**Kick-off: collaborative laser welding arm**

Small sheet-metal shops want laser-welded seams but have no robot programmer. They buy from dealers, who also do the repairs. We will build a six-axis collaborative arm that carries a laser welding head, with its own fixture table, as one station. We plan 300 a year. It is a mid-priced product.

**Arm and head**
- Reach 922 mm, from the shoulder joint to the tool flange's axis; 5 kg at the flange, head included; 180°/s at each joint.
- With the head upright, it welds at table level out to 750 mm from the base axis.
- It returns to a taught point within 0.1 mm, and weaves the beam over 5 mm.
- The tool face is ISO 9409-1-50-4-M6.
- The arm alone weighs under 30 kg, for two people to lift.

**Table and station**
- It takes jigs of 900 x 600 mm and 200 kg, held by system 22 bolts and clamps. Shoves of 500 N must not shift it against the arm.
- The work surface is no higher than 550 mm.
- The footprint is within 1.3 x 1.5 m, and the mass under 450 kg.

**Given by the laser cabinet**
- 48 V DC fused at 12 A, and a field bus.
- A 1080 nm fibre with a water-cooled QBH plug, bent no tighter than 50 mm radius; one gas and two water hoses, 6 mm outside.

**Safety and environment**
- ISO 10218-1 and ISO/TS 15066. Stopping and holding must not depend on software. One person must be able to free an axis without drive power.
- Spatter, dust and splashes: IP54.

**Service**
- A dealer's technician changes any joint on site with hand tools, using a stock spare without matching.
- The welder changes the protective window without disturbing the focus.

We are a machine-building shop that turns, mills, welds and paints. We cut no gears and wind no motors, and there is mould money for small pieces only.

**Design reasoning**

## What the load does to each axis

The worst case is the arm stretched level. The payload alone puts 5 x 9.81 x 0.922 = 45 N m on the shoulder, J2. The links add about 82, an estimate until they are weighed.

At the wrist the long head matters more than the 5 kg. With 3.2 kg centred about 190 mm below the flange, its lever to J4 is √(102² + 290²) = 307 mm, so it needs 9.6 N m.

| Axis | Holding torque | Rated / peak |
|---|---|---|
| J1 | none, vertical | 130 / 157 N m |
| J2 | about 127 N m | 130 / 157 |
| J3 | about 50 N m | 130 / 157 |
| J4 | about 12 N m with the wrist's own weight | 13 / 28 |
| J5 | about 9.5 N m | 13 / 28 |
| J6 | small, the head hangs near its axis | 13 / 28 |

Two joint sizes follow: three large, 120 mm across, and three small, 80 mm across.

## Where the arm stands, and other main choices

The focus lies 388 mm under the flange, so an upright head keeps J5 488 mm above the table. That settles the base height.

| Choice | Taken | Alternative | Why it loses |
|---|---|---|---|
| Base height | Lid at 550 mm, J2 at 662 | Foot on the floor plate, J2 at 202 | The wrist is 741 mm above J2: √(820² − 741²) + 102 = 453 mm of upright reach |
| Ground | Arm and table on one 15 mm plate | Each on the shop floor | A knock to either spoils every taught seam |
| Joint sizes | Three large, three small | Six large | About 3.2 kg more at each wrist joint: 3 x 3.2 x 9.81 x 0.87 = 82 N m more on J2 |
| Reducer | Strain wave, 101 to 1 | Planetary with 3 arcmin of play | 0.8 mm of play at 922 mm |
| Head's supply | Outside, in conduit and sleeve | Through the joints | The bundle is 15.4 mm across, the bores 15 and 9 |

The links are 425 and 395 mm, plus 102 mm at the wrist: 922 mm. The upper arm stands 138 mm beside J1, and the elbow brings the forearm back, so the two fold past each other.

## One joint, built six times

From seam to cap lie output flange, gear with crossed roller bearing, motor, brake, two encoders and drive board. The bus passes up the middle, through a tube inside the hollow motor shaft.

- **Torque:** the large motor gives 1.9 N m x 101 x 0.69 efficiency = 132 N m, the small one 0.25 x 101 x 0.6 = 15. The gears allow 140 and 14 N m on average.
- **Speed:** 180°/s is 30 rpm, or 3,030 at the motor; the large one is rated 3,100.
- **Brake:** 2.3 x 101 = 232 N m, 1.8 times J2's load. That exceeds the gear's repeated peak of 204 N m, so the brake is for holding and emergency stops.
- **Structure:** the upper tube, 90 mm across with a 6 mm wall, sees 4 MPa at 127 N m between its two rows of screw holes. Across a row, with 65 of its 283 mm drilled away and a notch factor of 3, it is about 16, against some 95 that 6061-T6 stands in fatigue.

The output flange sits in the next link's spigot, held by fifteen radial M4 screws and one dowel (seven M3 in the wrist). At peak torque each M4 carries 157 / (15 x 0.045) = 233 N; the same moment in bending puts twice that on the outermost, about a tenth of its shear strength. Every piece is drilled from its own pilot and shoulder, so a spare fits without matching. Two plugged 8 mm holes in the skirt pass the 7.5 mm screw heads as the joint turns; in the wrist they are 6 mm for 5.6 mm heads.

The seam between links is 0.5 mm, too narrow for a finger. A soft O-ring presses a PTFE ring on the next link to seal it.

## The head

The fibre enters at 45°. A mirror that swings ±0.5° turns the beam by ±1°, which at f 160 gives 2 x 160 x tan 1° = 5.6 mm of weave. Focus lens and window sit in separate drawers, each with two screws and a knob, so the window comes out alone. The nozzle tube screws in and out to follow the focus. Dowels and diamond pins in the bracket keep the tool point through a refit.

## Fibre and hoses along the arm

Five clamps and holders along the arm hold the supply, so J1, J2 and J3 each have a loop of their own, and J4 to J6 share one. Rubber bushes grip the lines at the conduit's ends, so twist spreads over the length. A tapered rubber boot spreads the bend at the handle.

## Power and stopping

One 48 V line feeds the motors; a second, the enable line, is the only feed of brake coils and gate drivers. The stop button opens both, and springs close the brakes. A release button feeds the enable line alone, to free one axis by hand. Freed, J2 would drop the arm, so the button must lift brakes only in short pulses while it is pressed. The timer for this isn't in the model yet; the pulses' length is to be tested.

One large joint at rated torque and full speed takes 1.9 N m x 317 rad/s = 602 W at its motor alone. The supply gives 576 W, so the controller limits the sum and slows the heaviest lifts.

## Table

The 1050 x 700 mm top has 22 mm holes at 70 mm pitch. Four ribs, 10 x 100 mm, cross it. With 2,000 N in the middle of one, 340 N m on 16.7 cm³ gives 20 MPa. Top and holes are finished after welding, which would distort them. The table is phosphated, as paint would burn.

## Pieces, materials and processes

| Pieces | Material | Process, and what it asks |
|---|---|---|
| Joint housings, elbow | A356 | Sand cast with a core, then machined; 2 mm stock on machined faces |
| Foot, arm tubes, forearm fitting, tool end | 6061-T6 | Turned, drilled |
| Output flanges | 7075-T6 | Turned; threads in solid metal |
| Motor shafts | C45 | Turned, seal tracks hardened and ground |
| Cable tubes; ring nuts | Stainless 304; 303 | Turned |
| Bearing and encoder plates | 6061-T6 | Turned, one flat for wires |
| Caps; line clamps | ABS; PA6 | Injection moulded, small moulds with draft |
| Cap rings; collars, bend limiter | Silicone; EPDM | Rubber moulded |
| Slide rings; light ring | PTFE; polycarbonate | Turned |
| Handle, guides, holders, saddle | PA12 | Nylon powder printed, no mould for odd angles |
| Head body, bracket, grip, drawers | 6061-T6 | Milled or turned; head block, head plate, grip and lens drawer anodised |
| Nozzle pieces; tip | Stainless 303; copper | Turned |
| Riser and lid | 6061-T6 | Sawn, turned |
| Table, pedestal, floor plate | S235 | Cut, welded, machined where pieces meet |
| Rating plate; circuit boards | 5052-H32; FR4 | Cut and rolled; etched |

Gears, motors, brakes, encoders, bearings, seals, optics, fibre receiver and levelling feet are bought.

## Assembly and service

1. Weld the table and pedestal and bolt them to the floor plate.
2. Build each gear with its shaft and output flange; thread the bus while the coupling is open.
3. Couple the gear to its link, slide the housing over, and screw it from the cap side. J1's gear goes on the foot before the riser lid closes that from below; foot and lid are then bolted down on the riser.
4. Add rotor, bearing plate, brake, encoders and board; work upward from J1.
5. Fit the tool end, caps and head, then lay the supply in its open clamps and close them.

## Check against the brief

| Target | Verdict |
|---|---|
| 922 mm, 5 kg, 180°/s | Reach met. With 5 kg at 922 mm, J2 has 3 N m spare at rated torque, less than the links' estimate may be out, and the supply's weight comes on top: not shown until both are weighed. With the head pointing outward and the other 1.8 kg at the flange, J2 needs about 134 N m and J4 about 14: missed at rated torque, held within peak. The controller therefore averages both torques and rests the arm on its brakes before they pass 130 and 13 N m, which adds pauses. Speed met, except when J2 lifts the full load at or near full stretch, for which the supply is too small. Question to the buyer: are the pauses and that slower lift acceptable? If not, J2 needs a stronger motor and J4 a stronger gear; for the lift, the cabinet's supply and the arm's socket and wires must all be made for more current. |
| Upright reach 750 mm | Met: √(820² − 281²) + 102 = 872 mm. The table's far corners, up to 1,085 mm away, lie beyond an upright head |
| Repeat 0.1 mm | To be tested; one encoder step is 0.011 mm at full reach |
| Weave 5 mm | Met, 5.6 mm |
| ISO tool face | Met: four M6 on a 50 mm circle, pilots of 63 and 31.5 mm, a 6 mm dowel hole |
| Arm under 30 kg | Met, 22 kg budgeted, about 24 with the supply's guides |
| Jig size and 200 kg | Met: the top is 1050 x 700 mm, and a rib sees 20 of its steel's 235 MPa |
| System 22 | The 22 mm holes fit. Bolts made for thicker tops may need packing on this 11 mm one: to be tested. Stops that span two holes need slots, as the pitch is 70 mm |
| 500 N shove | Legs give under 0.03 mm; the floor plate's share is to be tested |
| Surface height, footprint, mass | Height and mass met: 455 mm, about 378 kg. The floor plate fits at 1.16 x 1.32 m, but the footprint is missed by J1's loop of supply, which lies on the floor up to about 0.4 m behind it, where it can trip people. A guide on the pedestal must carry it off the floor, at most 1.5 − 1.32 = 0.18 m past the plate; its shape is to be worked out, and the loop tested on it over J1's whole turn |
| Cabinet's power, plug and hoses | Met; the power the optics stand is to be tested |
| Fibre bend 50 mm | Missed in places: an estimated 46 mm with J1 near 140°, and 48 mm at one wrist extreme. The controller therefore stops J1 and the wrist before the fibre reaches 50 mm, at angles measured on the laid supply; this costs some travel |
| Stop and hold without software; release without drive power | Stop and hold met by the circuit, with contactors in the cabinet. Release, through each board's brake switch, is to be tested, once it is worked out what feeds that switch's logic while the motor line is open |
| ISO 10218-1, contact limits, IP54 | Contact limits missed at full speed: the flange moves at 3.14 x 0.922 = 2.9 m/s, while 280 N on a chest, with 11 kg of effective mass, allows 280 / √(25,000 x 11) = 0.5 m/s. The controller must slow the arm near people, to speeds still to be worked out. The rest is to be tested |
| Joint change on site | Met in the couplings; spares for J1, J2 and J4 also need a supply holder bonded on. We stock these with it already in place, so dealers keep five kinds of joint, not two |
| Window change | Met: two screws free its drawer, and the lens's stays shut |
| Middle price | Not costed |
| 300 a year in our shop | Not shown: machine hours for 1,800 joints are to be worked out |
| Use without a programmer | The tool end has guide and store buttons; teaching by hand is to be tested |

Two matters stay open. At 127 N m the large gear uses its life (127/87)³ = 3 times as fast as at its life rating, and J4's gear (12/10)³ = 1.7 times; whether slow welding moves repay that must be worked out before release. Near the ends of travel the supply twists too much for endless cycling, so the controller accepts no taught points there, as every program is repeated; the angles at which this begins are to be tested.

Three changes called for above are not in the model yet: the release button's timer, the guide on the pedestal, without which J1's loop lies on the floor, and the parts for more current or torque, should the buyer need them.

design.py (build123d, millimetres) builds the pieces and their assembly, and ends with product, the parts list, where each made piece names the folder of its shop programs. Its other words: bodies: what moves as one, the first standing still; joins: how the copies of a body hold; joints: a tree, each at 0 in the pose drawn; couples: gears, screws, belts and cables; order: each copy with the way it comes from, and how far; show: about six seconds of the product at work; yearly: how many are made in a year; spec: the ratings, loads, sizes and flows of such a product; drives: what moves each axis; tools: tool points with their payload; harnesses: wires and cables with their ends, holds and runs, cut to length. Part 1 of 4:

FILE: design.py
"""Six-axis collaborative laser welding arm, 5 kg and 922 mm, with its head, on a pedestal behind a fixture table."""

import functools
import math
from collections import defaultdict
from dataclasses import dataclass, replace
from types import SimpleNamespace

from build123d import *


# ---------------------------------------------------------------- Axes
SHOULDER_HEIGHT = 112
UPPER_ARM = 425
FOREARM = 395
FLANGE_REACH = 100  # from J5 to the flange's face
POSE = (-10, -8, 76, 22, -45, 117)  # each joint's angle from the middle of its travel. Those of J5 and J6 are set so that the head's supply winds alike each way
TRAVEL = (175, 175, 160, 175, 175, 175)  # each way from that middle
RATIO = 101  # 202 teeth on 200, flexspline held, output from the circular spline

# ---------------------------------------------------------------- Joints
# A joint's frame: z = 0 at the seam, +z toward the cap, +x along the branch. Each size: (J1 to J3, J4 to J6).
JOINT_SIZES = dict(
    name=("Large", "Small"),
    r=(60, 40),
    length=(130, 100),
    branch_z=(66, 47),  # seam to the branch's axis
    neck=(72, 55),  # axis to the branch's seam
    blend=(9, 12),
    ring_h=(4, 3.5),
    cap_h=(14, 14.5),
    # Walls and coupling
    wall=(5, 4.7),
    spigot_h=(13, 10),
    socket_r=(45, 28),
    thread=(4, 3),
    stations=(16, 8),  # the gear's output screws, and between them the coupling's dowel and radial screws
    dowel=((5, 16), (4, 12)),
    coupling_z=(7.5, 6.3),
    service_d=(8, 6),
    coupling_screw=(16, 12),
    # Hat type strain wave gear, sizes 25 and 14
    gear_r=(55, 35),
    spline_r=(42.5, 25),
    pitch_r=(32, 18),
    teeth_w=(10, 6),
    gear_seat=(47, 36),
    hat_t=(4, 3),
    output_circle=(38.5, 22),
    output_screw=(30, 20),
    gear_circle=(51, 32),
    gear_screws=(12, 8),
    gear_start=(15, 0),
    gear_screw=(20, 16),
    cam_r=(22.5, 12.5),  # the bore of its flexible bearing
    hat_seal=((93, 1), (57.5, 0.8)),  # bore and cord of the O-rings in the gear's two mounting faces
    spline_seal=((67, 1), (38, 0.6)),
    # Shaft with ball bearings 6805 and 6803, seals, and cable tube with ball bearings 6704 and 6702
    journal_r=(12.5, 8.5),
    race_r=(14.4, 9.95),
    bearing_r=(18.5, 13),
    bearing_w=(7, 5),
    collar_r=(14, 9.5),
    track_r=(21, 15),
    seal_r=(27.5, 20),
    seal_w=(7, 5),
    seal_lead=(1.75, 1.25),  # a side, of the DIN 3760 cone that opens the lip
    nose_seal_r=(16, 11.5),
    nose_seal_w=(4, 3),
    flats=(22, 15),
    snap_groove_r=(12.15, 8.2),
    tube_r=(9, 6),
    hub_r=(10, 7.5),
    tube_bearing_r=(13.5, 10.5),
    board_hole=(13, 9),  # the bus plugs pass it
    bundle_d=(5.8, 4),
    # Motor, brake, encoders and board
    deck=(57, 43),  # cap side of the bulkhead
    barrel_r=(47, 28.5),
    ribs=((60, 180, 300), (60, 202.5, 300)),  # each lies between two gear screws
    stator_r=(42.5, 25),
    gap_r=(31.5, 17.5),
    rotor_r=(18, 13),
    stack_z=(64, 49),
    stack=(18, 8),
    winding=(5.5, 4),
    plate_z=(89, 63),
    plate_t=(5, 4),
    brake_z=(96, 68),
    brake_r=(41, 25),
    brake_h=(13, 11),
    brake_thread=(3, 2.5),
    brake_screw=(12, 10),
    encoder_r=(20, 15),
    pillar_circle=(50.5, 31.5),
    pillars=((25, 18), (22, 16)),
    spacer_h=(3, 5),  # the small board's motor socket stands over the tube nut, and its pins clear it by 1.6
    wire_gap=(42, 26),  # plates and board end here, so that the wires pass
    # Sockets on the drive board: J1 and J6 bus by the tube, J2 and J7 bus by the branch, J3 motor, J4 brake, J5 encoder, J8 fused outlet for the wrist
    sockets=(dict(J1=(-34, -19), J2=(20, -5), J3=(20, 17.9), J4=(28, -29), J5=(30, 33), J6=(5, -18), J7=(31, -18), J8=(-29, -3)),
             dict(J1=(-22.5, -7.5), J2=(12.5, -7.3), J3=(12.5, 1.8), J4=(11.5, -19.5), J5=(14, 17.2), J6=(-15, 1.5), J7=(19, -16))),
    # Wire between plugs and grommets; a pair is the bus's power and its data
    free=(dict(motor=70, brake=80, encoder=85, bow=(44, 38), tube=145, branch=(90, 115)), dict(motor=62, brake=70, encoder=65, bow=(33, 34), tube=112, branch=(77, 100))),
    rated=(130, 13),  # what the motors give through the gears, and under the gears' limits for average torque
    peak=(157, 28),
)
LARGE, SMALL = (SimpleNamespace(**{key: pair[k] for key, pair in JOINT_SIZES.items()}) for k in (0, 1))
JOINTS = (LARGE,) * 3 + (SMALL,) * 3
SEAM_GAP = 0.5
LEAD_IN = 0.5
SLIP = 0.02  # a side, off the inner piece of a located fit
CLOSE = 0.01  # the same for the fits that centre the motor shaft in its gear
JOURNAL_FIT = 0.005  # a side, on a bearing's journal: k5
STRETCH = 0.98  # a rubber sleeve's bore, against what it grips
BOND = 0.03  # a side, for retaining adhesive
DOWEL_OVER, DOWEL_GRIP, DOWEL_PLAY = 0.008, 0.01, 0.05  # on the diameter: the middle of a pull dowel's m6, its inner hole under size and its outer hole over
REAMED = 0.3  # what a reamer takes off the diameter
STOCK = 2  # on the machined faces of castings
PRINT = 18  # a core's print
BRANCH_TAPER = 1.5
BRANCH_WEB = 7
FLANGE_Z = 1  # the shoulder in a socket
HUB_Z = -5
SLIDE_RING_H, SLIDE_RING_W = 1.2, 2.4
CORD, CORD_FITTED = 1.5, 1.2  # the soft O-ring that seals the seam and presses the slide ring on the next link
GASKET_SQUEEZE, GASKET_LIP = 0.6, 2
RIB_W = 8
LEAD_NOTCH = 20
SPLINE_PILOT, SEAL_CONE, TUBE_WALL, TUBE_BEARING_W = 3, 20, 1.5, 4
CAM_CIRCLE, CAM_THREAD, CAM_SCREW = 17.5, 3, 12  # the large wave generator is screwed to its shaft
CAM_FLATS, CAM_FLAT_PLAY, CAM_RELIEF, CAM_PRESS = 17.6, 0.1, 2, 0.02  # the small one is pressed on, by so much a side (r6 in its H7 bore), over two flats
GROOVE_W, GROOVE_DEPTH = 1.35, 0.75  # of an O-ring's groove in a face, in cords
SNAP_RING_W, SNAP_RING_T, SNAP_GROOVE_W, SNAP_LAND = 1.75, 1.2, 1.3, 1.5
SPRING_H, NOSE_SEAL_Z = 1, 1
PILLAR_AF, PILLAR_STUD, PILLAR_ANGLES = 5.5, 12, (60, 180, 300)
RING_WEB, RING_GAP, OUTPUT_RING_H, RING_NUT_T, RING_PITCH = 1.5, 0.5, 2.5, 2, 0.5
ENCODER_PLATE_T, BOARD_T = 2, 1.6
READ_HEAD, READ_GAP = (20, 10, 9), 0.4
ZERO_MARK = 135  # on a skirt; the next link's mark faces it in the pose in which the arm is calibrated
CAP_WALL, CAP_EDGE, CAP_DRAFT = 2.2, 2, 1
for j in (LARGE, SMALL):
    j.spigot_r = j.gear_r - 0.3
    j.o_ring_bore = 2 * j.gear_r + 2
    j.seat_r = j.journal_r + JOURNAL_FIT
    j.rear_seat_r = j.journal_r - CLOSE  # the rear bearing slides on by hand, and is bonded
    j.mouth_r = j.r - j.wall + 1.5
    j.teeth_z = j.spigot_h + j.teeth_w
    j.rotor_z = j.stack_z - 2
    j.cam_seat_r = j.collar_r + (CAM_PRESS if j is SMALL else -JOURNAL_FIT)
    j.front_bearing_z = j.spigot_h - j.bearing_w
    j.rear_bearing_z = j.brake_z - j.bearing_w
    j.journal_end = j.brake_z + SNAP_GROOVE_W + SNAP_LAND
    j.flats_z = j.journal_end + 1.7
    j.tail_r = j.journal_r - 0.5
    j.plate_r = j.mouth_r - 0.5
    j.cored_r = j.plate_r - 1.5
    j.cone_z = j.rotor_z - j.seal_lead / math.tan(math.radians(SEAL_CONE))
    j.motor_ring_z = j.brake_z + j.brake_h + RING_GAP
    j.shaft_nut_z = j.motor_ring_z + RING_WEB
    j.output_ring_z = j.shaft_nut_z + RING_NUT_T + RING_GAP
    j.tube_bearing_z = j.output_ring_z + OUTPUT_RING_H + RING_GAP
    j.tube_nut_z = j.tube_bearing_z + TUBE_BEARING_W
    j.tube_thread = 2 * j.tube_r - 1
    j.shaft_nut, j.tube_nut = (j.flats, j.encoder_r - 4.5), (j.tube_thread, j.hub_r + 1.2)  # thread and outer radius
    j.shaft_bearing = (j.journal_r, j.race_r, j.bearing_r, j.bearing_w)
    j.tube_bearing = (j.hub_r, j.hub_r + 1.4, j.tube_bearing_r, TUBE_BEARING_W)
    j.encoder_z = j.plate_z + j.plate_t + j.pillars[0]
    j.board_z = j.encoder_z + ENCODER_PLATE_T + j.spacer_h
    j.cap_z = j.length + j.ring_h
    j.branch = Pos(j.neck, 0, j.branch_z) * Rot(0, 90, 0)

# ---------------------------------------------------------------- Links
FOOT_H = SHOULDER_HEIGHT - LARGE.branch_z
FOOT_R, FOOT_TOP_R, FOOT_RIM, FOOT_NECK = 74.5, 59, 3, 10
FOOT_CIRCLE, FOOT_ROOM_R, EARTH_Z = 55, LARGE.socket_r - 2, 8
INLET = Pos(0, 59, 19) * Rot(-90, 0, 0)  # the supply socket's seat, at the back
UPPER_TUBE_WALL = 6
COLLAR_H, COLLAR_BAND = 28, 11
FOREARM_R, FOREARM_BORE_R, FOREARM_LAP, FOREARM_FLARE = 38, 34, 32, 30
ELBOW_END, ELBOW_WALL, ELBOW_BORE_R = 95, 4.5, 28
ELBOW_ROWS = [  # each round section: its outermost and its innermost point (x, z)
    ((-LARGE.r, 0), (LARGE.r, 0)), ((-57, -26), (60, -8)), ((-45, -58), (62, -16)), ((-22, -87), (65, -23)), ((12, -105), (71, -29)), ((52, -110), (81, -33)),
    ((ELBOW_END, -LARGE.neck - FOREARM_R), (ELBOW_END, -LARGE.neck + FOREARM_R)),
]
ELBOW_OUT = Pos(ELBOW_END, 0, -LARGE.neck) * Rot(0, 90, 0)
FOREARM_TUBE = FOREARM - SMALL.neck - ELBOW_END
FOREARM_SCREW_Z, FITTING_WALL = 21, 7
RATING_PLATE, RATING_PLATE_Z = (60, 72, 0.8), 70
RATING_PLATE_ARC = math.degrees(RATING_PLATE[0] / (LARGE.socket_r + RATING_PLATE[2] / 2))

# ---------------------------------------------------------------- Tool end
FACE_Z = SMALL.branch_z - FLANGE_REACH
TOOL_R, TOOL_ROOM_R, TOOL_CIRCLE, TOOL_STEP_Z, TOOL_FLOOR = 39, 31, 34.7, -42, 14.5
LIGHT_Z, LIGHT_H, LIGHT_R, LIGHTS = -12, 4.5, 37.4, 8
PIPE_D, PIPE_L, PIPE_Z, LAMP_CIRCLE = 3, 7, LIGHT_Z - 1.7, 28.4
TOOL_SPLIT = LIGHT_Z - LIGHT_H
TOOL_BOARD_R, TOOL_BOARD_Z, TOOL_BOARD_CIRCLE = 30, -11, 25
TOOL_SOCKETS = dict(J1=(-9, -13), J2=(9.5, 0), J3=(0, 10), J4=(-10, -2), J5=(-9, -21))  # 48 V, tool socket, two buttons, data
PORT_ANGLES, PORT_Z, PORT_SEAT_R = (22.5, -67.5, -157.5), -30, 37.5  # tool socket, guide button, store button
ISO_SPIGOT_R, ISO_RECESS_R, ISO_CIRCLE = 31.5, 15.75, 25  # ISO 9409-1-50-4-M6

# ---------------------------------------------------------------- Laser head: z = 0 at the flange's face, the beam on the z axis
HEAD_OFFSET = (0, -25)
HEAD_W = 44
ADAPTER_R, ADAPTER_T = 34, 22
BLOCK_FRONT, BLOCK_BACK, BLOCK_TOP, BLOCK_Z, BLOCK_NOSE_Z, HEAD_PLATE_T = -58, 19, -8, -78, (-37, -62), 10
BLOCK_SCREW_Z, BLOCK_SCREW_SINK = -50, 4  # where the heads of its upright screws sit, and how deep those of the level ones
BODY_TOP, BODY_BOTTOM, STEP_Y, STEP_Z = -80, -222, 46, -172
LENS_BLOCK_H, LENS_BLOCK_BACK, LENS_SCREW_SINK = 46, 20, 12
CLAMP_Z, CLAMP_H, CLAMP_T = (-142, -204), 10, 8
PANEL, FINGER_T = (24, 46, 0.5), 5
MIRROR_Z, GRIP_ANGLE = -203, 45
GRIP_R, GRIP_END, GRIP_L, GRIP_GROOVE, GRIP_GROOVE_R, GRIP_SCREW_Z = 19, -8, 54, (-4, -1), 17.5, (33, 47)  # from where its axis meets the body's face
GRIP_BOLT_Y, GRIP_BOLT_SEAT, GRIP_BORE, BEAM_WAY = 10.5, 8, 14, 12
WAY_CIRCLE, WAY_ANGLES, WAY_SEAL, NIPPLE_R, NIPPLE_H = 15, (234, 198, 162), (6, 1), 3.4, 10  # gas, water in and water out run in the grip's wall
GAS_Y, WATER_X = -12.5, -6
RECEIVER_R, RECEIVER_FLANGE_T = 11, 4
PLUG_R, PLUG_NOSE, PLUG_COLLAR, PLUG_L, BAYONET_Z, BAYONET_TURN = 8, 36, 12, 20, -6, 45
MIRROR, MOTOR_R, MOTOR_L, MOTOR_FLANGE_T = (28, 12), 15, 34, 4  # met at 67.5 degrees, the mirror is 1.8 beams wide
MOTOR_BOX, MOTOR_BOX_RISE, MOTOR_OUTLET = (30, 48, 60), 46, (8, -53, -12)
DRAWER_Z, SLOT, SLOT_R, SLOT_DEPTH = (BODY_BOTTOM - 7.5, BODY_BOTTOM - 23.5), (23, 8), 3.2, 29  # the focus lens's drawer and the window's
DRAWER_W, DRAWER_T, DRAWER_UP, DRAWER_DOWN, DRAWER_PLAY = 40, 4, 7, 8.5, 0.05
NUT_R, NUT_H, LOCK_H, NECK_L, NOZZLE_R, NOZZLE_L, TIP_L = 16, 12, 16, 8, 10, 42, 35
TUBE_THREAD, TIP_THREAD, TUBE_BORE, TIP_BORE = 12, 10, 8.5, 7
# A 6 mm beam comes to its focus 7 mm beyond the tip, where the mirror swings it over 5.6 mm. The nozzle tube screws 4 mm in or out to set this
COLLIMATOR, FOCUS_LENS, SILICA_INDEX = (18, 4, 50), (15, 2, 160), 1.45  # diameter, rim and focal length
COLLIMATOR_Z, OPTIC_RING_H, BACK_FOCUS = 17, 3.2, 46.6  # the last: from the collimator's flat to the fibre's end
WOBBLE = 0.5
PLUG_Z = COLLIMATOR_Z + BACK_FOCUS + PLUG_NOSE
NOZZLE_Z = BODY_BOTTOM - LENS_BLOCK_H
GRIP_SEAT = Pos(HEAD_W / 2, 0, MIRROR_Z + HEAD_W / 2 * math.tan(math.radians(GRIP_ANGLE)))
GRIP = GRIP_SEAT * Rot(0, 90 - GRIP_ANGLE, 0)
PLUG = GRIP * Pos(0, 0, PLUG_Z)

# ---------------------------------------------------------------- What holds the head's supply: handle, guide, clamps and holders
CONDUIT_R, LINES_R = 11.55, 7.7  # conduit of bore 17, which passes between the wrist and the forearm
GLAND_L, BUSH_R, BUSH_Z, BUSH_L, CUFF_Z = 32, 12, 2, 12, 24
HANDLE_TURN, HANDLE_ROOT, HANDLE_RAKE, HANDLE_KNEE, HANDLE_BEND_R, HANDLE_BEND = 90, 35, 25, 112, 92, 79
HANDLE_R, HANDLE_END_R, HANDLE_WALL, HANDLE_SEAM = 23.5, 18, 3, 0.4
HANDLE_SLOT, HANDLE_SLOT_TURN, HANDLE_SLOT_Z = (34, 9), 122, 70  # for the mirror's cable
EAR_R, EAR_L, EAR_Z = 5.5, 14, (88, 80)
NOSE_R, NOSE_Z, NOSE_BARB, LIMITER_R, LIMITER_END = 14, (27, 38), (0.6, 4), 17.5, 95  # the bend limiter, and the handle's nose under it
HANDLE = GRIP * Rot(0, 0, HANDLE_TURN)  # it bends toward its x, and parts at its y = 0
GUIDE_L, GUIDE_R, GUIDE_FLARE_R, GUIDE_EAR_Y, GUIDE_EAR_H = 44, 19.5, 75, 23, 8.5
GUIDE_FOOT, GUIDE_ARM_W, GUIDE_SCREW_Z, GUIDE_SEAT = (26, 31), 14, (8, 23), 44.5
ELBOW_GUIDE, GUIDE_RING = Rot(0, 0, -58), Pos(83, 0, -44) * Rot(40, 18, 0)  # the conduit lies on the ring's z, and dives behind the elbow
CLAMP_RISE, CLAMP_TURN, CLAMP_ANGLE, CLAMP_INSET = 22.5, 33, -118, 13  # the wrist clamp on J4's housing: its ring over the skin, from the axis, from the branch and from the cap ring
STRAP_UPPER, STRAP_W, STRAP_T = 62, 4.6, 0.4
LINE_CLAMP, LINE_CLAMP_SCREW, BELL_R = (21, 54), (22, 8), 60  # a half's height and width; its screws' y and z
LINE_CLAMP_WALL, LINE_CLAMP_RIB, LINE_CLAMP_BOSS_R, SHUT_OFF = 2.5, 1.8, 4.5, 3.5
SADDLE_T, SADDLE_WEB, INSERT_L = 6, 2.5, 8
HOLDER, HOLDER_SCREW_Y = (13, 35, 40), 12.5  # a half's height, width and length
HOLDER_TURNS, HOLDER_ANGLES, HOLDER_Z = (8, 90), (131, -93), (82, 29.5)  # at the back of J1's housing and of J2's

# ---------------------------------------------------------------- Station: J1 stands on the z axis
FLOOR_PLATE, FLOOR_PLATE_Y, FLOOR_PLATE_Z, PLATE_T = (1160, 1320), -410, 75, 15
FLOOR_TOP = FLOOR_PLATE_Z + PLATE_T
FEET_PITCH = (490, 590)
TABLE_PITCH, TABLE_HOLES, TABLE_HOLE_D, TABLE_T, TABLE_SKIRT, TABLE_Z = 70, (15, 10), 22, 10, 140, 455  # the holes take system 22 bolts and clamps
TOP_T, GRID_LINE = 11, 0.5  # the top is milled from 12 mm plate
RIB_X, RIB_H, RIB_END = (-4.5, -1.5, 1.5, 4.5), 100, 40  # in pitches
TABLE = tuple(TABLE_PITCH * n for n in TABLE_HOLES)
TABLE_AT = (-50, -570)
LEG_R, LEG_WALL, LEG_PLUG_H, LEG_INSET = 32, 4, 20, 47
LEG_H = TABLE_Z - TOP_T - FLOOR_TOP
PEDESTAL, PEDESTAL_WALL, PEDESTAL_FOOT, PEDESTAL_HEAD = (300, 200), 8, (400, 340), (320, 260)
RISER_R, RISER_WALL, RISER_H, RISER_LID_T, RISER_CIRCLE, BASE_Z = 122.5, 10, 130, 20, 99, 550
RISER_Z = BASE_Z - RISER_LID_T + 8 - RISER_H
PEDESTAL_H = RISER_Z - FLOOR_TOP - 2 * PLATE_T
FLOOR_CLAMP = Pos(-110, 210, FLOOR_TOP + LINE_CLAMP[0]) * Rot(0, -90, 0)  # behind the pedestal

# ---------------------------------------------------------------- Features
UP, DOWN = (Align.CENTER, Align.CENTER, Align.MIN), (Align.CENTER, Align.CENTER, Align.MAX)
FLIP = Rot(180, 0, 0)
TO_X, TO_Y, FROM_X, FROM_Y = Rot(0, 90, 0), Rot(-90, 0, 0), Rot(0, -90, 0), Rot(90, 0, 0)
PITCH = {2: 0.4, 2.5: 0.45, 3: 0.5, 4: 0.7, 5: 0.8, 6: 1, 8: 1.25, 10: 1.5, 12: 1.75, 20: 2.5}
CLEARANCE = {2: 2.4, 2.5: 2.9, 3: 3.4, 4: 4.5, 5: 5.5, 6: 6.6, 8: 9, 10: 11, 12: 13.5}
CAP_HEAD = {2: 3.8, 2.5: 4.5, 3: 5.5, 4: 7, 5: 8.5, 6: 10, 8: 13, 10: 16, 12: 18}
KEY = {2: 1.5, 2.5: 2, 3: 2.5, 4: 3, 5: 4, 6: 5, 8: 6, 10: 8, 12: 10}
SUNK_HEAD = {3: 5.6, 4: 7.5}  # DIN 965
SUNK = 0.3  # a countersunk head under a round face
WASHER_T, LUG_T = 0.5, 0.8


@dataclass
class Holes:
    """Like holes. Each place lies in a hole's mouth, with +z out of the metal."""
    places: list
    d: float
    depth: float
    thread: float = 0
    thread_depth: float = 0
    pitch: float = 0
    sink: float = 0
    flat: bool = False
    reamed: bool = False
    through: bool = False

    def on(self, frame):
        return replace(self, places=[frame * place for place in self.places])


def tapped(places, thread, depth, through=False, pitch=None):
    pitch = pitch or PITCH[thread]
    return Holes(places, thread - pitch, depth + (0 if through else 3 * pitch), thread, depth, pitch, through=through)


def passing(places, thread, depth, sunk=False):
    return Holes(places, CLEARANCE[thread], depth, sink=SUNK_HEAD[thread] + 2 * SUNK if sunk else 0, through=True)


def drill(*groups):
    """Cuts holes in the part that is being built."""
    for holes in groups:
        r = (holes.thread or holes.d) / 2
        mouth = [(holes.sink / 2 + 0.1, 0.1), (r, r - holes.sink / 2)] if holes.sink else [(r, 0.1)]
        if holes.through or holes.flat and not holes.thread:
            bottom = [(r, -holes.depth), (0, -holes.depth)]
        else:
            pilot, sized = holes.d - REAMED * holes.reamed, holes.thread_depth or holes.depth - 0.5
            run_out = [(r, -sized), (pilot / 2, -sized)] if holes.thread or holes.reamed else []
            bottom = [*run_out, (pilot / 2, -holes.depth), (0, -holes.depth - (0 if holes.flat else 0.3 * pilot))]
        with Locations(*holes.places):
            add(turned([(0, 0.1), *mouth, *bottom]), mode=Mode.SUBTRACT)


def circle_of(count, r, z, start=0, facing=Rot()):
    return [Rot(0, 0, start + 360 * k / count) * Pos(r, 0, z) * facing for k in range(count)]


def deeper(places, depth):
    return [place * Pos(0, 0, -depth) for place in places]


def chamfered(profile):
    """The corners (r, z) of a closed profile; a third number is that corner's chamfer."""
    points = []
    for k, (r, z, *size) in enumerate(profile):
        for other in (profile[k - 1], profile[(k + 1) % len(profile)]) if size else ():
            share = size[0] / math.dist((r, z), other[:2])
            points.append((r + (other[0] - r) * share, z + (other[1] - z) * share))
        if not size:
            points.append((r, z))
    return points


def turned(profile):
    with BuildPart() as body:
        with BuildSketch(Plane.XZ):
            Polygon(*chamfered(profile), align=None)
        revolve(axis=Axis.Z)
    return body.part


def ring_profile(inner, outer, z0, z1, *edge):
    return [(inner, z0, *edge), (outer, z0, *edge), (outer, z1, *edge), (inner, z1, *edge)]


def turned_and_drilled(profile, holes):
    with BuildPart() as piece:
        add(turned(profile))
        drill(*holes)
    return piece.part


def plate(face, z, thickness, holes=()):
    with BuildPart() as piece:
        with BuildSketch(Plane.XY.offset(z)):
            add(face)
        extrude(amount=thickness)
        drill(*holes)
    return piece.part


# ---------------------------------------------------------------- Screw circles of a joint
def coupling_places(j, r):
    """The screws' cones seat without play, and carry a coupling's torque: 230 N each at J2's peak."""
    return circle_of(j.stations, r, j.coupling_z, 180 / j.stations, TO_X)[1:]


def dowel_places(j, r):
    """One radial dowel clocks a coupling. Each piece is drilled alone, from its pilot and shoulder, so that any joint fits any link."""
    return circle_of(1, r, (j.spigot_h + FLANGE_Z) / 2, 180 / j.stations, TO_X)


def output_places(j, z):
    return circle_of(j.stations, j.output_circle, z, facing=FLIP)


def gear_places(j, z):
    return circle_of(j.gear_screws, j.gear_circle, z, j.gear_start)


def cam_places(z):
    return circle_of(4, CAM_CIRCLE, z, 45, FLIP)


def pillar_places(j, z, angles=PILLAR_ANGLES, without=()):
    return [Rot(0, 0, angle) * Pos(j.pillar_circle, 0, z) for angle in angles if angle not in without]


def brake_places(j, z):
    return circle_of(3, j.brake_r - 4, z, 0)


def read_head_places(j, z):
    return [Pos(x, j.encoder_r + 6, z) * FLIP for x in (-6.5, 6.5)]


def service_places(j):
    """Two plugged holes in the skirt. The coupling's screws and dowel come out through them as the joint is turned, and the joint then comes off whole."""
    return circle_of(2, j.r, j.coupling_z, 90, TO_X)


def spigot_profile(j):
    """From the seam over the spigot, which the next skirt covers, into the socket that takes an output flange."""
    return [(j.spigot_r, 0), (j.spigot_r, j.spigot_h, LEAD_IN), (j.socket_r, j.spigot_h, LEAD_IN), (j.socket_r, FLANGE_Z), (j.socket_r - 2, FLANGE_Z)]


def spigot_holes(j):
    wall = j.spigot_r - j.socket_r + 0.5
    return [passing(coupling_places(j, j.spigot_r), j.thread, wall, sunk=True), Holes(dowel_places(j, j.spigot_r), j.dowel[0] + DOWEL_PLAY, wall, reamed=True, through=True)]


def coupling_holes(j, wall=0):
    """In what enters a spigot: through its wall, or blind if it is solid."""
    through = bool(wall)
    return [tapped(coupling_places(j, j.socket_r), j.thread, (wall or 2 * j.thread) + 0.5, through),
            Holes(dowel_places(j, j.socket_r), j.dowel[0] - DOWEL_GRIP, (wall or j.dowel[0] + 2.5) + 0.5, flat=not through, reamed=True, through=through)]


def zero_mark(r, z, turn=0):
    """A drilled dot beside a seam."""
    return Holes(circle_of(1, r, z, ZERO_MARK + turn, TO_X), 2, 0.8, flat=True)


# ---------------------------------------------------------------- Housings
def housing_skin(j, z0, z1):
    with BuildPart() as tee:
        with Locations((0, 0, j.branch_z)):
            Cylinder(j.r, 4 * j.r, rotation=(0, 0, 180))
        with Locations(j.branch):
            Cone(j.r - BRANCH_TAPER, j.r, j.neck, align=DOWN)
        fillet(tee.edges().filter_by(GeomType.BSPLINE), j.blend)
        split(bisect_by=Plane.XY.offset(z0), keep=Keep.TOP)
        split(bisect_by=Plane.XY.offset(z1), keep=Keep.BOTTOM)
    return tee.part


def housing_core(j):
    """The inside as cast: gear room, stator barrel on three ribs, and the branch's wire way"""
    inner, hole, motor = j.cored_r, j.seal_r - 2 - STOCK, j.stator_r - 1 - STOCK
    way, throat = j.r - j.wall - BRANCH_TAPER, j.socket_r - 2 - STOCK
    with BuildPart() as core:
        with Locations(j.branch):
            add(turned([(0, -j.neck), (way, -j.neck), (way, -BRANCH_WEB, 2), (throat, -BRANCH_WEB), (throat, j.spigot_h + PRINT), (0, j.spigot_h + PRINT)]))
        add(turned([(0, 0), (j.r - 0.5, 0), (j.r - 0.5, j.deck), (inner - 1, j.deck), (inner - 1, j.length), (0, j.length)]), mode=Mode.SUBTRACT)
        add(turned([
            (0, -PRINT), (j.gear_r - STOCK, -PRINT), (j.gear_r - STOCK, j.gear_seat - STOCK), (hole, j.gear_seat - STOCK), (hole, j.deck + STOCK), (motor, j.deck + STOCK),
            (motor, j.plate_z + STOCK), (j.barrel_r, j.plate_z + STOCK), (j.barrel_r, j.deck, 0.4), (inner, j.deck), (inner, j.length + PRINT), (0, j.length + PRINT)]))
        with Locations(*(Rot(0, 0, angle) * Pos(j.barrel_r - 1, 0, j.deck - 1) for angle in j.ribs)):
            Box(j.r - j.barrel_r + 8, RIB_W, j.plate_z + STOCK - j.deck + 1, align=(Align.MIN, Align.CENTER, Align.MIN), mode=Mode.SUBTRACT)
        with Locations((j.stator_r, 0, j.stack_z + j.stack - 1)):
            Box(14, LEAD_NOTCH, 12, align=UP)  # the motor's leads leave here
    return core.part


def housing_bore(j):
    """The machined seats from the seam to the cap: slide ring and O-ring, gear, lip seal, stator, bearing plate, encoder plate"""
    recess, recess_z, seal_z = j.gear_r + SLIDE_RING_W + 0.2, SLIDE_RING_H + CORD_FITTED, j.gear_seat + j.seal_w
    return [
        (recess, SEAM_GAP), (recess, recess_z), (j.gear_r, recess_z, LEAD_IN), (j.gear_r, j.gear_seat), (j.seal_r, j.gear_seat, LEAD_IN), (j.seal_r, seal_z),
        (j.seal_r - 2, seal_z), (j.seal_r - 2, j.deck), (j.stator_r - 1, j.deck), (j.stator_r - 1, j.stack_z), (j.stator_r + BOND, j.stack_z),
        (j.stator_r + BOND, j.plate_z, LEAD_IN), (j.plate_r, j.plate_z), (j.plate_r, j.plate_z + j.plate_t), (j.mouth_r, j.plate_z + j.plate_t + 1.5),
        (j.mouth_r, j.length - LEAD_IN), (j.mouth_r + LEAD_IN, j.length)]


def housing_holes(j):
    """The gear screws' counterbores run the barrel's whole height, so that no head meets a cast wall."""
    return [
        Holes(gear_places(j, j.plate_z), CAP_HEAD[j.thread] + 2, j.plate_z - j.deck + 0.5, flat=True), passing(gear_places(j, j.deck), j.thread, j.deck - j.gear_seat),
        tapped(pillar_places(j, j.plate_z, j.ribs), 3, 9), *(holes.on(j.branch) for holes in (*spigot_holes(j), zero_mark(j.r, -4, 180))), zero_mark(j.r, 5),
        Holes(service_places(j), j.service_d, j.r - j.gear_r + 0.5, through=True)]


def make_housing(j):
    with BuildPart() as housing:
        add(housing_skin(j, SEAM_GAP, j.length))
        add(housing_core(j), mode=Mode.SUBTRACT)
        add(turned([(0, SEAM_GAP), *housing_bore(j), (0, j.length)]), mode=Mode.SUBTRACT)
        with Locations(j.branch):
            Cylinder(j.socket_r - 2, BRANCH_WEB, align=DOWN, mode=Mode.SUBTRACT)
            add(turned([(j.socket_r - 2, 0), *spigot_profile(j)]))
        drill(*housing_holes(j))
    return housing.part


def make_cap(j):
    lean = j.cap_h * math.tan(math.radians(CAP_DRAFT))
    with BuildPart() as cap:
        Cone(j.r, j.r - lean, j.cap_h, align=UP)
        fillet(cap.edges().sort_by(Axis.Z)[-1], CAP_EDGE)
        add(turned([(0, 0), (j.r - CAP_WALL, 0), (j.r - CAP_WALL - lean, j.cap_h - CAP_WALL, 0.5), (0, j.cap_h - CAP_WALL)]), mode=Mode.SUBTRACT)
        with Locations(*pillar_places(j, j.cap_h - CAP_WALL)):
            Cone(4.8, 5, CAP_WALL, align=DOWN)
            Cone(3.6, 3.7, CAP_WALL, align=UP, mode=Mode.SUBTRACT)
            Cone(1.7, 1.75, CAP_WALL, align=DOWN, mode=Mode.SUBTRACT)
    return cap.part


def make_cap_ring(j):
    """The cap's gasket at its free height; its lips centre it in the housing and the cap on it."""
    inner, lower, upper, free = j.mouth_r - 1.4, j.mouth_r - 0.1, j.r - CAP_WALL - 0.15, j.ring_h + GASKET_SQUEEZE
    return turned([(inner, -GASKET_LIP), (lower, -GASKET_LIP), (lower, 0), (j.r, 0), (j.r, free, GASKET_SQUEEZE), (upper, free),
                   (upper, j.ring_h + GASKET_LIP, LEAD_IN), (inner, j.ring_h + GASKET_LIP)])


def slide_ring_profile(j):
    inner, outer = j.spigot_r + 0.1, j.gear_r + SLIDE_RING_W
    return [(inner, 0), (outer, 0), (outer, SLIDE_RING_H, 0.3), (inner, SLIDE_RING_H, 0.3)]


def make_slide_ring(j):
    return turned(slide_ring_profile(j))


def make_o_ring(bore, cord):
    with BuildPart() as ring:
        Torus((bore + cord) / 2, cord / 2)
    return ring.part


def make_service_plug(j):
    """Its waist is a tenth wider than the hole; a hook in the blind hole draws it."""
    r = j.service_d / 2
    return turned([(0, -4.5), (r - 0.3, -4.5), (1.1 * r, -3.5), (1.1 * r, -1.5), (r, -0.8), (r, -0.1), (1, -0.1), (1, -3), (0, -3)])


# ---------------------------------------------------------------- Made pieces inside a joint
def output_flange_profile(j):
    """The front bearing floats in it, on the wave spring that preloads both of the shaft's bearings."""
    rim, hub, spring_z, top = j.socket_r - SLIP, j.bearing_r + 1, j.front_bearing_z - SPRING_H, j.spigot_h + SPLINE_PILOT
    return [
        (j.tube_r, HUB_Z, LEAD_IN), (hub, HUB_Z, 1), (hub, FLANGE_Z), (rim, FLANGE_Z, LEAD_IN), (rim, top, 0.3), (j.spline_r, top, 0.3),
        (j.spline_r, j.spigot_h), (j.pitch_r + 0.5, j.spigot_h), (j.pitch_r + 0.2, j.spigot_h - 0.8), (j.bearing_r, j.spigot_h - 0.8, 0.3), (j.bearing_r, spring_z),
        (j.nose_seal_r, spring_z, 0.3), (j.nose_seal_r, NOSE_SEAL_Z), (j.journal_r + 1, NOSE_SEAL_Z), (j.journal_r + 1, NOSE_SEAL_Z - 1), (j.tube_r, NOSE_SEAL_Z - 1)]


def output_flange_holes(j):
    return [passing(circle_of(j.stations, j.output_circle, j.spigot_h), j.thread, j.spigot_h - FLANGE_Z), *coupling_holes(j)]


def make_output_flange(j):
    return turned_and_drilled(output_flange_profile(j), output_flange_holes(j))


def cable_tube_profile(j):
    """Its collar stops on the output flange. At its far end a nut draws the tube bearing and the output encoder's ring against a step."""
    outer, inner, seat, end = j.tube_r - BOND, j.tube_r - TUBE_WALL, j.tube_thread / 2, j.tube_nut_z + RING_NUT_T
    return [(inner, HUB_Z - 1), (j.tube_r + 1.5, HUB_Z - 1), (j.tube_r + 1.5, HUB_Z), (outer, HUB_Z), (outer, j.output_ring_z), (seat, j.output_ring_z), (seat, end, 0.3), (inner, end)]


def make_cable_tube(j):
    return turned(cable_tube_profile(j))


def motor_shaft_profile(j):
    """Both seal tracks are hardened and ground, and a cone leads each into its lip. The wave generator's shoulder bears on its cam alone."""
    bore, nose, rotor_end, end = j.tube_r + 0.5, NOSE_SEAL_Z - 0.3, j.rotor_z + j.stack + 4, j.shaft_nut_z + RING_NUT_T
    neck, relief_z = j.cam_r - 0.5, j.teeth_z + CAM_RELIEF
    shoulder = [(j.track_r, j.teeth_z, 0.2)] if j.track_r < neck else [(neck, j.teeth_z, 0.2), (neck, relief_z), (j.track_r, relief_z, 0.2)]
    return [
        (bore, nose), (j.journal_r - 0.7, nose), (j.seat_r, nose + 1.9), (j.seat_r, j.spigot_h), (j.cam_seat_r, j.spigot_h, 0.3), (j.cam_seat_r, j.teeth_z), *shoulder,
        (j.track_r, j.cone_z), (j.track_r - j.seal_lead, j.rotor_z), (j.rotor_r - BOND, j.rotor_z), (j.rotor_r - BOND, rotor_end, LEAD_IN), (j.collar_r, rotor_end),
        (j.collar_r, j.rear_bearing_z), (j.rear_seat_r, j.rear_bearing_z), (j.rear_seat_r, j.journal_end), (j.tail_r - BOND, j.journal_end + 1), (j.tail_r - BOND, j.motor_ring_z),
        (j.flats / 2, j.motor_ring_z), (j.flats / 2, end, 0.3), (bore, end)]


def motor_shaft_holes(j):
    return [tapped(cam_places(j.teeth_z), CAM_THREAD, 2 * CAM_THREAD + 1)] if j is LARGE else []


def make_motor_shaft(j):
    with BuildPart() as shaft:
        add(turned(motor_shaft_profile(j)))
        add(turned(ring_profile(j.snap_groove_r, j.collar_r, j.brake_z, j.brake_z + SNAP_GROOVE_W)), mode=Mode.SUBTRACT)
        with Locations(*circle_of(2, j.flats / 2, j.flats_z, 90)):  # two flats drive the brake disc
            Box(3, 2 * j.tail_r, 30, align=(Align.MIN, Align.CENTER, Align.MIN), mode=Mode.SUBTRACT)
        if j is SMALL:
            with Locations(*circle_of(2, CAM_FLATS / 2 - CAM_FLAT_PLAY, j.teeth_z, 90)):  # and two the wave generator
                Box(3, 2 * j.collar_r, j.teeth_w, align=(Align.MIN, Align.CENTER, Align.MAX), mode=Mode.SUBTRACT)
        drill(*motor_shaft_holes(j))
    return shaft.part


def ring_nut_profile(thread, r):
    return [(thread / 2, 0), (r, 0), (r, RING_NUT_T, 0.2), (thread / 2, RING_NUT_T)]


def ring_nut_holes(thread, r):
    """For a pin spanner."""
    return [Holes(circle_of(2, (thread / 2 + r) / 2, RING_NUT_T), 1.5, RING_NUT_T, through=True)]


def make_ring_nut(thread, r):
    return turned_and_drilled(ring_nut_profile(thread, r), ring_nut_holes(thread, r))


def bearing_plate_profile(j):
    """Its rim is the pilot, turned in one chucking with the bearing's seat.
    The rear bearing is the fixed one: its outer ring lies between this plate's lip and the brake, its inner ring between the shaft's collar and a snap ring."""
    hub, lip, low, rim, top = j.bearing_r + 3, j.bearing_r - 1.5, j.rear_bearing_z - 3, j.plate_r - CLOSE, j.plate_z + j.plate_t
    return [
        (lip, low, 0.3), (hub, low, 0.3), (hub, j.plate_z), (rim, j.plate_z, LEAD_IN), (rim, top, 0.3), (j.brake_r + 0.5, top), (j.brake_r + 0.5, j.brake_z, 0.3),
        (j.bearing_r, j.brake_z, 0.3), (j.bearing_r, j.rear_bearing_z), (lip, j.rear_bearing_z)]


def bearing_plate_holes(j):
    """It is held down on each rib. A pillar that has no rib under it stands in the plate."""
    top = j.plate_z + j.plate_t
    return [passing(pillar_places(j, top, j.ribs), 3, j.plate_t), tapped(brake_places(j, j.brake_z), j.brake_thread, j.brake_z - j.plate_z, through=True),
            *(tapped([place], 3, j.plate_t, through=True) for place in pillar_places(j, top, without=j.ribs))]


def deck(j, profile, holes):
    """What lies on the pillars: a disc with a flat for the wires."""
    with BuildPart() as piece:
        add(turned(profile))
        split(bisect_by=Plane.YZ.offset(j.wire_gap), keep=Keep.BOTTOM)
        drill(*holes)
    return piece.part


def make_bearing_plate(j):
    return deck(j, bearing_plate_profile(j), bearing_plate_holes(j))


def encoder_plate_profile(j):
    """Centred in the housing's mouth, it carries the tube bearing. The read head lies against its boss, which sets the gap."""
    boss, rim, top = j.encoder_r + READ_GAP, j.mouth_r - 2 * SLIP, j.encoder_z + ENCODER_PLATE_T
    return [(j.tube_bearing_r, j.tube_bearing_z), (boss, j.tube_bearing_z, 0.3), (boss, j.encoder_z), (rim, j.encoder_z, 0.3), (rim, top), (j.tube_bearing_r, top, 0.3)]


def encoder_plate_holes(j):
    return [passing(pillar_places(j, j.encoder_z + ENCODER_PLATE_T), 3, ENCODER_PLATE_T), tapped(read_head_places(j, j.encoder_z), 2, ENCODER_PLATE_T, through=True)]


def make_encoder_plate(j):
    return deck(j, encoder_plate_profile(j), encoder_plate_holes(j))


def peg_holes(sockets, **pins):
    """For the pegs of the Nano-Fit sockets, each named with its number of pins."""
    return Holes([Pos(*sockets[ref], BOARD_T) * Pos(2.5, side * 1.25 * (n - 1)) for ref, n in pins.items() for side in (-1, 1)], 1.7, BOARD_T, through=True)


def make_drive_board(j):
    pegs = peg_holes(j.sockets, J8=2) if j is LARGE else peg_holes(j.sockets, J1=2, J2=2, J3=3)
    return deck(j, ring_profile(j.board_hole / 2, j.mouth_r - 1, 0, BOARD_T), [Holes(pillar_places(j, BOARD_T), 3.2, BOARD_T, through=True), pegs])


# ---------------------------------------------------------------- Bought units inside a joint
def face_groove(bore, cord, z, into):
    """An O-ring's groove, from its inner edge outward; into is the way along z in which the metal lies."""
    inner, outer, floor = (bore + cord - GROOVE_W * cord) / 2, (bore + cord + GROOVE_W * cord) / 2, z + into * GROOVE_DEPTH * cord
    return [(inner, z), (inner, floor), (outer, floor), (outer, z)]


def make_circular_spline(j):
    first, *corners = ring_profile(j.pitch_r + 0.15, j.spline_r - CLOSE, j.spigot_h, j.teeth_z, 0.3)
    return turned_and_drilled([first, *face_groove(*j.spline_seal, j.spigot_h, 1), *corners], [passing(output_places(j, j.spigot_h), j.thread, j.teeth_w)])


def race(r, z, depth):
    return [(r, z - depth), (r + depth, z), (r, z + depth)]


def roller_race(j, r):
    return race(r, (j.teeth_z + j.gear_seat - j.hat_t) / 2, 2.5)


def make_roller_bearing_inner_ring(j):
    """With its crossed rollers, drawn as one ridge"""
    top = j.gear_seat - j.hat_t - 1
    profile = [(j.pitch_r + 1, j.teeth_z), (j.spline_r, j.teeth_z), *roller_race(j, j.spline_r), (j.spline_r, top), (j.pitch_r + 1, top)]
    return turned_and_drilled(profile, roller_inner_holes(j))


def roller_inner_holes(j):
    return [tapped(output_places(j, j.teeth_z), j.thread, 2.5 * j.thread)]


def make_roller_bearing_outer_ring(j):
    low, top, inner, outer = j.teeth_z + 1, j.gear_seat - j.hat_t, j.spline_r + 0.2, j.gear_r - CLOSE
    return turned_and_drilled([(inner, low), (outer, low, LEAD_IN), (outer, top), (inner, top), *roller_race(j, inner)[::-1]], roller_outer_holes(j))


def roller_outer_holes(j):
    return [tapped(gear_places(j, j.gear_seat - j.hat_t), j.thread, 9)]


def make_flexspline(j):
    outer, inner, rim, flange_z, skin_z = j.pitch_r - 0.15, j.pitch_r - 0.9, j.spline_r + 3, j.gear_seat - j.hat_t, j.gear_seat - 0.7
    profile = [(inner, j.spigot_h + 0.3), (outer, j.spigot_h + 0.3), (outer, skin_z - 0.7), (rim, skin_z - 0.7), (rim, flange_z), (j.gear_r - SLIP, flange_z),
               (j.gear_r - SLIP, j.gear_seat, 0.6), *face_groove(*j.hat_seal, j.gear_seat, -1)[::-1], (rim, j.gear_seat), (rim, skin_z), (inner, skin_z, 0.5)]
    return turned_and_drilled(profile, [passing(gear_places(j, j.gear_seat), j.thread, j.hat_t)])

def make_wave_generator(j):
    """The oval cam in its thin ball bearing, drawn round and in one, with a groove where they meet"""
    face = j.spigot_h + 0.3
    a, b, c, d = ring_profile(j.collar_r, j.pitch_r - 1.1, face, j.teeth_z, 0.4)
    front, back = ([(j.cam_r - 0.2 * into, z), (j.cam_r, z + 0.2 * into), (j.cam_r + 0.2 * into, z)] for z, into in ((face, 1), (j.teeth_z, -1)))
    with BuildPart() as cam:
        add(turned([a, *front, b, c, *back, d]))
        if j is LARGE:
            drill(passing(cam_places(face), CAM_THREAD, j.teeth_w), Holes(cam_places(face), CAP_HEAD[CAM_THREAD] + 0.2, CAM_THREAD, flat=True))
        else:
            with Locations(*circle_of(2, CAM_FLATS / 2, face + 0.4, 90)):
                Box(1.5, 8, j.teeth_z - face - 0.8, align=(Align.MIN, Align.CENTER, Align.MIN))
    return cam.part


def make_bearing_inner_ring(bore_r, race_r, outer_r, width):
    """With its balls, drawn as one ridge"""
    corners = ring_profile(bore_r, race_r - 0.15, 0, width, 0.2)
    return turned([*corners[:2], *race(race_r - 0.15, width / 2, 0.25), *corners[2:]])


def make_bearing_outer_ring(bore_r, race_r, outer_r, width):
    return turned([*ring_profile(race_r - 0.1, outer_r, 0, width, 0.3), *race(race_r - 0.1, width / 2, 0.25)[::-1]])


def make_lip_seal(shaft_r, bore_r, width):
    """At its free sizes: the lip is narrower than the shaft, the rubber case wider than the bore."""
    lip, middle, outer = shaft_r - 0.25, (shaft_r + bore_r) / 2, bore_r + 0.1
    return turned([(lip + 0.5, 0), (outer, 0, 0.4), (outer, width), (outer - 0.9, width), (outer - 0.9, 1), (middle, 1), (lip + 1, width - 0.4), (lip, width - 0.4), (lip, width - 1.2)])


def make_wave_spring(j):
    """Drawn flat, at its fitted height"""
    return turned(ring_profile(j.nose_seal_r + 0.2, j.bearing_r - 0.2, 0, SPRING_H))


def make_snap_ring(j):
    with BuildPart() as ring:
        add(turned(ring_profile(j.snap_groove_r, j.snap_groove_r + SNAP_RING_W, 0, SNAP_RING_T)))
        with Locations((j.journal_r, 0, 0)):
            Box(6, 2.5, SNAP_RING_T, align=UP, mode=Mode.SUBTRACT)
    return ring.part


def make_stator(j):
    with BuildPart() as stack:
        add(turned(ring_profile(j.gap_r, j.stator_r, 0, j.stack, 0.3)))
        with PolarLocations(j.gap_r, 18):
            Box(2.4, 1.2, j.stack, align=UP, mode=Mode.SUBTRACT)
    return stack.part


def make_windings(j):
    with BuildPart() as coils:
        for z in (-j.winding, j.stack):
            add(turned(ring_profile(j.gap_r + 1.3, j.stator_r - 2, z, z + j.winding, 0.8)))
        with Locations((0, 0, -j.winding), (0, 0, j.stack + j.winding)):
            with PolarLocations(j.gap_r + 4, 18):
                Box(12, 0.9, j.winding / 2, mode=Mode.SUBTRACT)
    return coils.part


def make_rotor(j):
    with BuildPart() as rotor:
        add(turned(ring_profile(j.rotor_r, j.gap_r - 0.6, 0, j.stack + 4, 0.3)))
        with PolarLocations(j.gap_r - 0.6, 20):
            Box(4, 0.5, j.stack + 4, align=UP, mode=Mode.SUBTRACT)
    return rotor.part


def make_brake(j):
    """Coil, springs, armature and pressure plate in one case, with the disc's slot near the top."""
    bore, slot_r, slot_z = j.tail_r + 3, j.brake_r - 7.5, j.brake_h - 4
    profile = [(bore, 0), (j.brake_r, 0, 0.3), (j.brake_r, j.brake_h, 0.5), (bore, j.brake_h), (bore, slot_z + 2.4), (slot_r, slot_z + 2.4), (slot_r, slot_z), (bore, slot_z)]
    places = brake_places(j, j.brake_h)
    return turned_and_drilled(profile, [passing(places, j.brake_thread, j.brake_h), Holes(places, CAP_HEAD[j.brake_thread] + 0.5, 6, flat=True)])


def make_brake_disc(j):
    with BuildPart() as disc:
        with Locations((0, 0, j.brake_h - 2.8)):
            Cylinder(j.brake_r - 8, 2)
            Cylinder(j.tail_r + 2.5, 5.6)
        with BuildSketch():
            Circle(j.tail_r + SLIP)
            Rectangle(3 * j.tail_r, j.flats + 0.06, mode=Mode.INTERSECT)
        extrude(amount=j.brake_h, mode=Mode.SUBTRACT)
    return disc.part


def make_motor_encoder_ring(j):
    """Its nut lies in the recess."""
    bore, recess, top = j.flats / 2 + CLOSE, j.encoder_r - 3.5, RING_WEB + RING_NUT_T
    return turned([(bore, 0, 0.2), (j.encoder_r, 0, 0.3), (j.encoder_r, top, 0.3), (recess, top), (recess, RING_WEB), (bore, RING_WEB)])


def make_output_encoder_ring(j):
    """Its hub runs in the tube bearing."""
    bore, shoulder = j.tube_thread / 2 + CLOSE, OUTPUT_RING_H + RING_GAP
    top = shoulder + TUBE_BEARING_W - 0.3
    return turned([(bore, 0, 0.2), (j.encoder_r, 0, 0.2), (j.encoder_r, OUTPUT_RING_H, 0.2), (j.hub_r + 1, OUTPUT_RING_H), (j.hub_r + 1, shoulder), (j.hub_r, shoulder),
                   (j.hub_r, top, 0.3), (bore, top)])


def make_encoder_read_head(j):
    """It hangs under the encoder plate."""
    places = read_head_places(j, -READ_HEAD[2])
    with BuildPart() as head:
        with Locations((0, j.encoder_r + READ_GAP, 0)):
            Box(*READ_HEAD, align=(Align.CENTER, Align.MIN, Align.MAX))
        chamfer(head.edges().filter_by(Axis.X), LEAD_IN)
        drill(passing(places, 2, READ_HEAD[2]), Holes(places, 4.2, 3, flat=True))
    return head.part


def make_spacer(j):
    return turned(ring_profile(1.6, 3, 0, j.spacer_h))


def make_pillar(length):
    with BuildPart() as pillar:
        with BuildSketch():
            RegularPolygon(PILLAR_AF / 2, 6, major_radius=False, rotation=30)
        extrude(amount=length)
        Cylinder(1.5, PILLAR_STUD, align=DOWN)
        with Locations((0, 0, length)):
            Cylinder(1.5, 7.5, align=DOWN, mode=Mode.SUBTRACT)
    return pillar.part


def make_tube_grommet(j, bundle_d):
    """The grommets are slit, and close round a finished lead; they are drawn shut."""
    bore, neck = bundle_d / 2, j.tube_r - TUBE_WALL
    return turned([(bore, -1.5, 0.5), (j.tube_r, -1.5), (j.tube_r, 0), (neck, 0), (neck, 4, 0.5), (bore, 4, 0.5)])


def make_board_grommet(j, bundle_d):
    bore, neck = bundle_d / 2, j.board_hole / 2
    return turned([(bore, -1, 0.5), (neck + 1, -1), (neck + 1, 0), (neck, 0), (neck, BOARD_T), (neck + 1, BOARD_T), (neck + 1, BOARD_T + 1), (bore, BOARD_T + 1, 0.5)])


# ---------------------------------------------------------------- Foot, upper arm, forearm
def foot_profile():
    """A plain flare. Its bolts come from below, through the riser's lid."""
    top = [(r, z + FOOT_H, *edge) for r, z, *edge in spigot_profile(LARGE)]
    return [(FOOT_ROOM_R, 0, 1), (FOOT_R, 0, LEAD_IN), (FOOT_R, FOOT_RIM), (FOOT_TOP_R, FOOT_H - FOOT_NECK), (FOOT_TOP_R, FOOT_H, 0.3), *top]


def foot_bolt_places(z):
    return circle_of(4, FOOT_CIRCLE, z, 45, FLIP)


def foot_dowel_places(facing=Rot()):
    return circle_of(2, FOOT_CIRCLE, 0, facing=facing)


def earth_place(z):
    return Pos(0, -FOOT_ROOM_R - 5, z) * FLIP


def foot_holes():
    """Bolts, dowels, a pocket for the earth screw, the supply socket and the coupling"""
    seat = FOOT_R - INLET.position.Y
    return [tapped(foot_bolt_places(0), 8, 17), Holes(foot_dowel_places(FLIP), 8, 11, reamed=True), Holes([earth_place(0)], 20, EARTH_Z, flat=True), tapped([earth_place(EARTH_Z)], 4, 8.5),
            Holes(deeper([INLET], -seat), 28, seat, flat=True), tapped([INLET], 20, 18, through=True, pitch=1.5),
            *(holes.on(Pos(0, 0, FOOT_H)) for holes in (*spigot_holes(LARGE), zero_mark(FOOT_TOP_R, -4)))]


def make_foot():
    return turned_and_drilled(foot_profile(), foot_holes())


def upper_tube_profile():
    """Between the seams of the two branches."""
    return ring_profile(LARGE.socket_r - UPPER_TUBE_WALL, LARGE.socket_r - SLIP, FLANGE_Z, UPPER_ARM - 2 * LARGE.neck - FLANGE_Z, LEAD_IN)


def upper_tube_holes():
    return [holes.on(end) for holes in coupling_holes(LARGE, UPPER_TUBE_WALL) for end in (Pos(), Pos(0, 0, UPPER_ARM - 2 * LARGE.neck) * FLIP)]


def make_upper_tube():
    return turned_and_drilled(upper_tube_profile(), upper_tube_holes())


def make_collar():
    """It is stretched on the tube and the spigot's end, and slides back to bare the coupling screws."""
    j = LARGE
    skirt, wide, narrow = j.spigot_r + 0.5, STRETCH * j.spigot_r, STRETCH * j.socket_r
    return turned([(skirt, 0), (j.r, 0), (j.r - 0.3, COLLAR_BAND), (j.socket_r + 2, COLLAR_H), (narrow, COLLAR_H), (narrow, COLLAR_H - 5),
                   (wide, j.spigot_h), (wide, j.spigot_h - 1.3), (skirt, j.spigot_h - 1.6)])


def elbow_loft(wall=0):
    with BuildPart() as bend:
        for (x0, z0), (x1, z1) in ELBOW_ROWS:
            across = Vector(x1 - x0, 0, z1 - z0)
            with BuildSketch(Plane(((x0 + x1) / 2, 0, (z0 + z1) / 2), across, (across.Z, 0, -across.X))):
                Circle(across.length / 2 - wall)
        loft()
    return bend.part


def elbow_core():
    with BuildPart() as core:
        add(elbow_loft(ELBOW_WALL))
        split(bisect_by=Plane.XY.offset(-BRANCH_WEB), keep=Keep.BOTTOM)
        split(bisect_by=Plane.YZ.offset(ELBOW_END - 6), keep=Keep.BOTTOM)
        with Locations((0, 0, -BRANCH_WEB - 2)):
            Cylinder(LARGE.socket_r - 2 - STOCK, BRANCH_WEB + 2 + LARGE.spigot_h + PRINT, align=UP)
        with Locations(ELBOW_OUT * Pos(0, 0, -8)):
            Cylinder(ELBOW_BORE_R, 8 + FOREARM_LAP + PRINT, align=UP)
    return core.part


def elbow_nose_profile():
    return [(ELBOW_BORE_R, 0), (SMALL.spigot_r, 0), (SMALL.spigot_r, FOREARM_LAP - 1, 1), (ELBOW_BORE_R, FOREARM_LAP - 1)]


def forearm_screw_places(r):
    return circle_of(4, r, FOREARM_SCREW_Z, 45, TO_X)


def guide_screw_places(r):
    return [Pos(r, 0, z) * TO_X for z in GUIDE_SCREW_Z]


def forearm_threads(places=forearm_screw_places, thread=3):
    return tapped(places(SMALL.spigot_r), thread, SMALL.spigot_r - ELBOW_BORE_R + 0.5, through=True)


def elbow_holes():
    return [*spigot_holes(LARGE), zero_mark(LARGE.r, -4, 180), forearm_threads().on(ELBOW_OUT), forearm_threads(guide_screw_places, 4).on(ELBOW_OUT * ELBOW_GUIDE)]


def make_elbow():
    with BuildPart() as elbow:
        add(elbow_loft())
        add(elbow_core(), mode=Mode.SUBTRACT)
        Cylinder(LARGE.socket_r - 2, BRANCH_WEB, align=DOWN, mode=Mode.SUBTRACT)
        add(turned([(LARGE.socket_r - 2, 0), *spigot_profile(LARGE)]))
        with Locations(ELBOW_OUT):
            add(turned(elbow_nose_profile()))
        drill(*elbow_holes())
    return elbow.part


def forearm_tube_profile():
    """Bonded on the elbow. It flares to the wrist housing's size, and covers that housing's coupling screws; the wrist slides out."""
    seat, socket, end = SMALL.spigot_r + 0.05, SMALL.spigot_r + SLIP, FOREARM_TUBE
    return [(seat, 0, LEAD_IN), (FOREARM_R, 0, 0.2), (FOREARM_R, end - FOREARM_LAP - FOREARM_FLARE), (SMALL.r, end - FOREARM_LAP), (SMALL.r, end, 0.3), (socket, end, LEAD_IN),
            (socket, end - FOREARM_LAP), (FOREARM_BORE_R, end - FOREARM_LAP - 1), (FOREARM_BORE_R, FOREARM_LAP + 1), (seat, FOREARM_LAP)]


def forearm_tube_holes():
    wrist_end = [Pos(0, 0, FOREARM_TUBE) * FLIP * place for place in forearm_screw_places(SMALL.r)]
    return [passing(forearm_screw_places(FOREARM_R) + wrist_end, 3, 6, sunk=True), passing(guide_screw_places(FOREARM_R), 4, 6).on(ELBOW_GUIDE)]


def make_forearm_tube():
    return turned_and_drilled(forearm_tube_profile(), forearm_tube_holes())


def forearm_fitting_profile():
    j, bore, shoulder, end = SMALL, SMALL.socket_r - FITTING_WALL, SMALL.spigot_h + 0.5, FOREARM_LAP - 1
    return [(bore, FLANGE_Z, LEAD_IN), (j.socket_r - SLIP, FLANGE_Z, LEAD_IN), (j.socket_r - SLIP, shoulder), (j.spigot_r, shoulder, 0.3), (j.spigot_r, end, 1),
            (ELBOW_BORE_R, end, LEAD_IN), (ELBOW_BORE_R, shoulder + 5), (bore, shoulder + 5, LEAD_IN)]
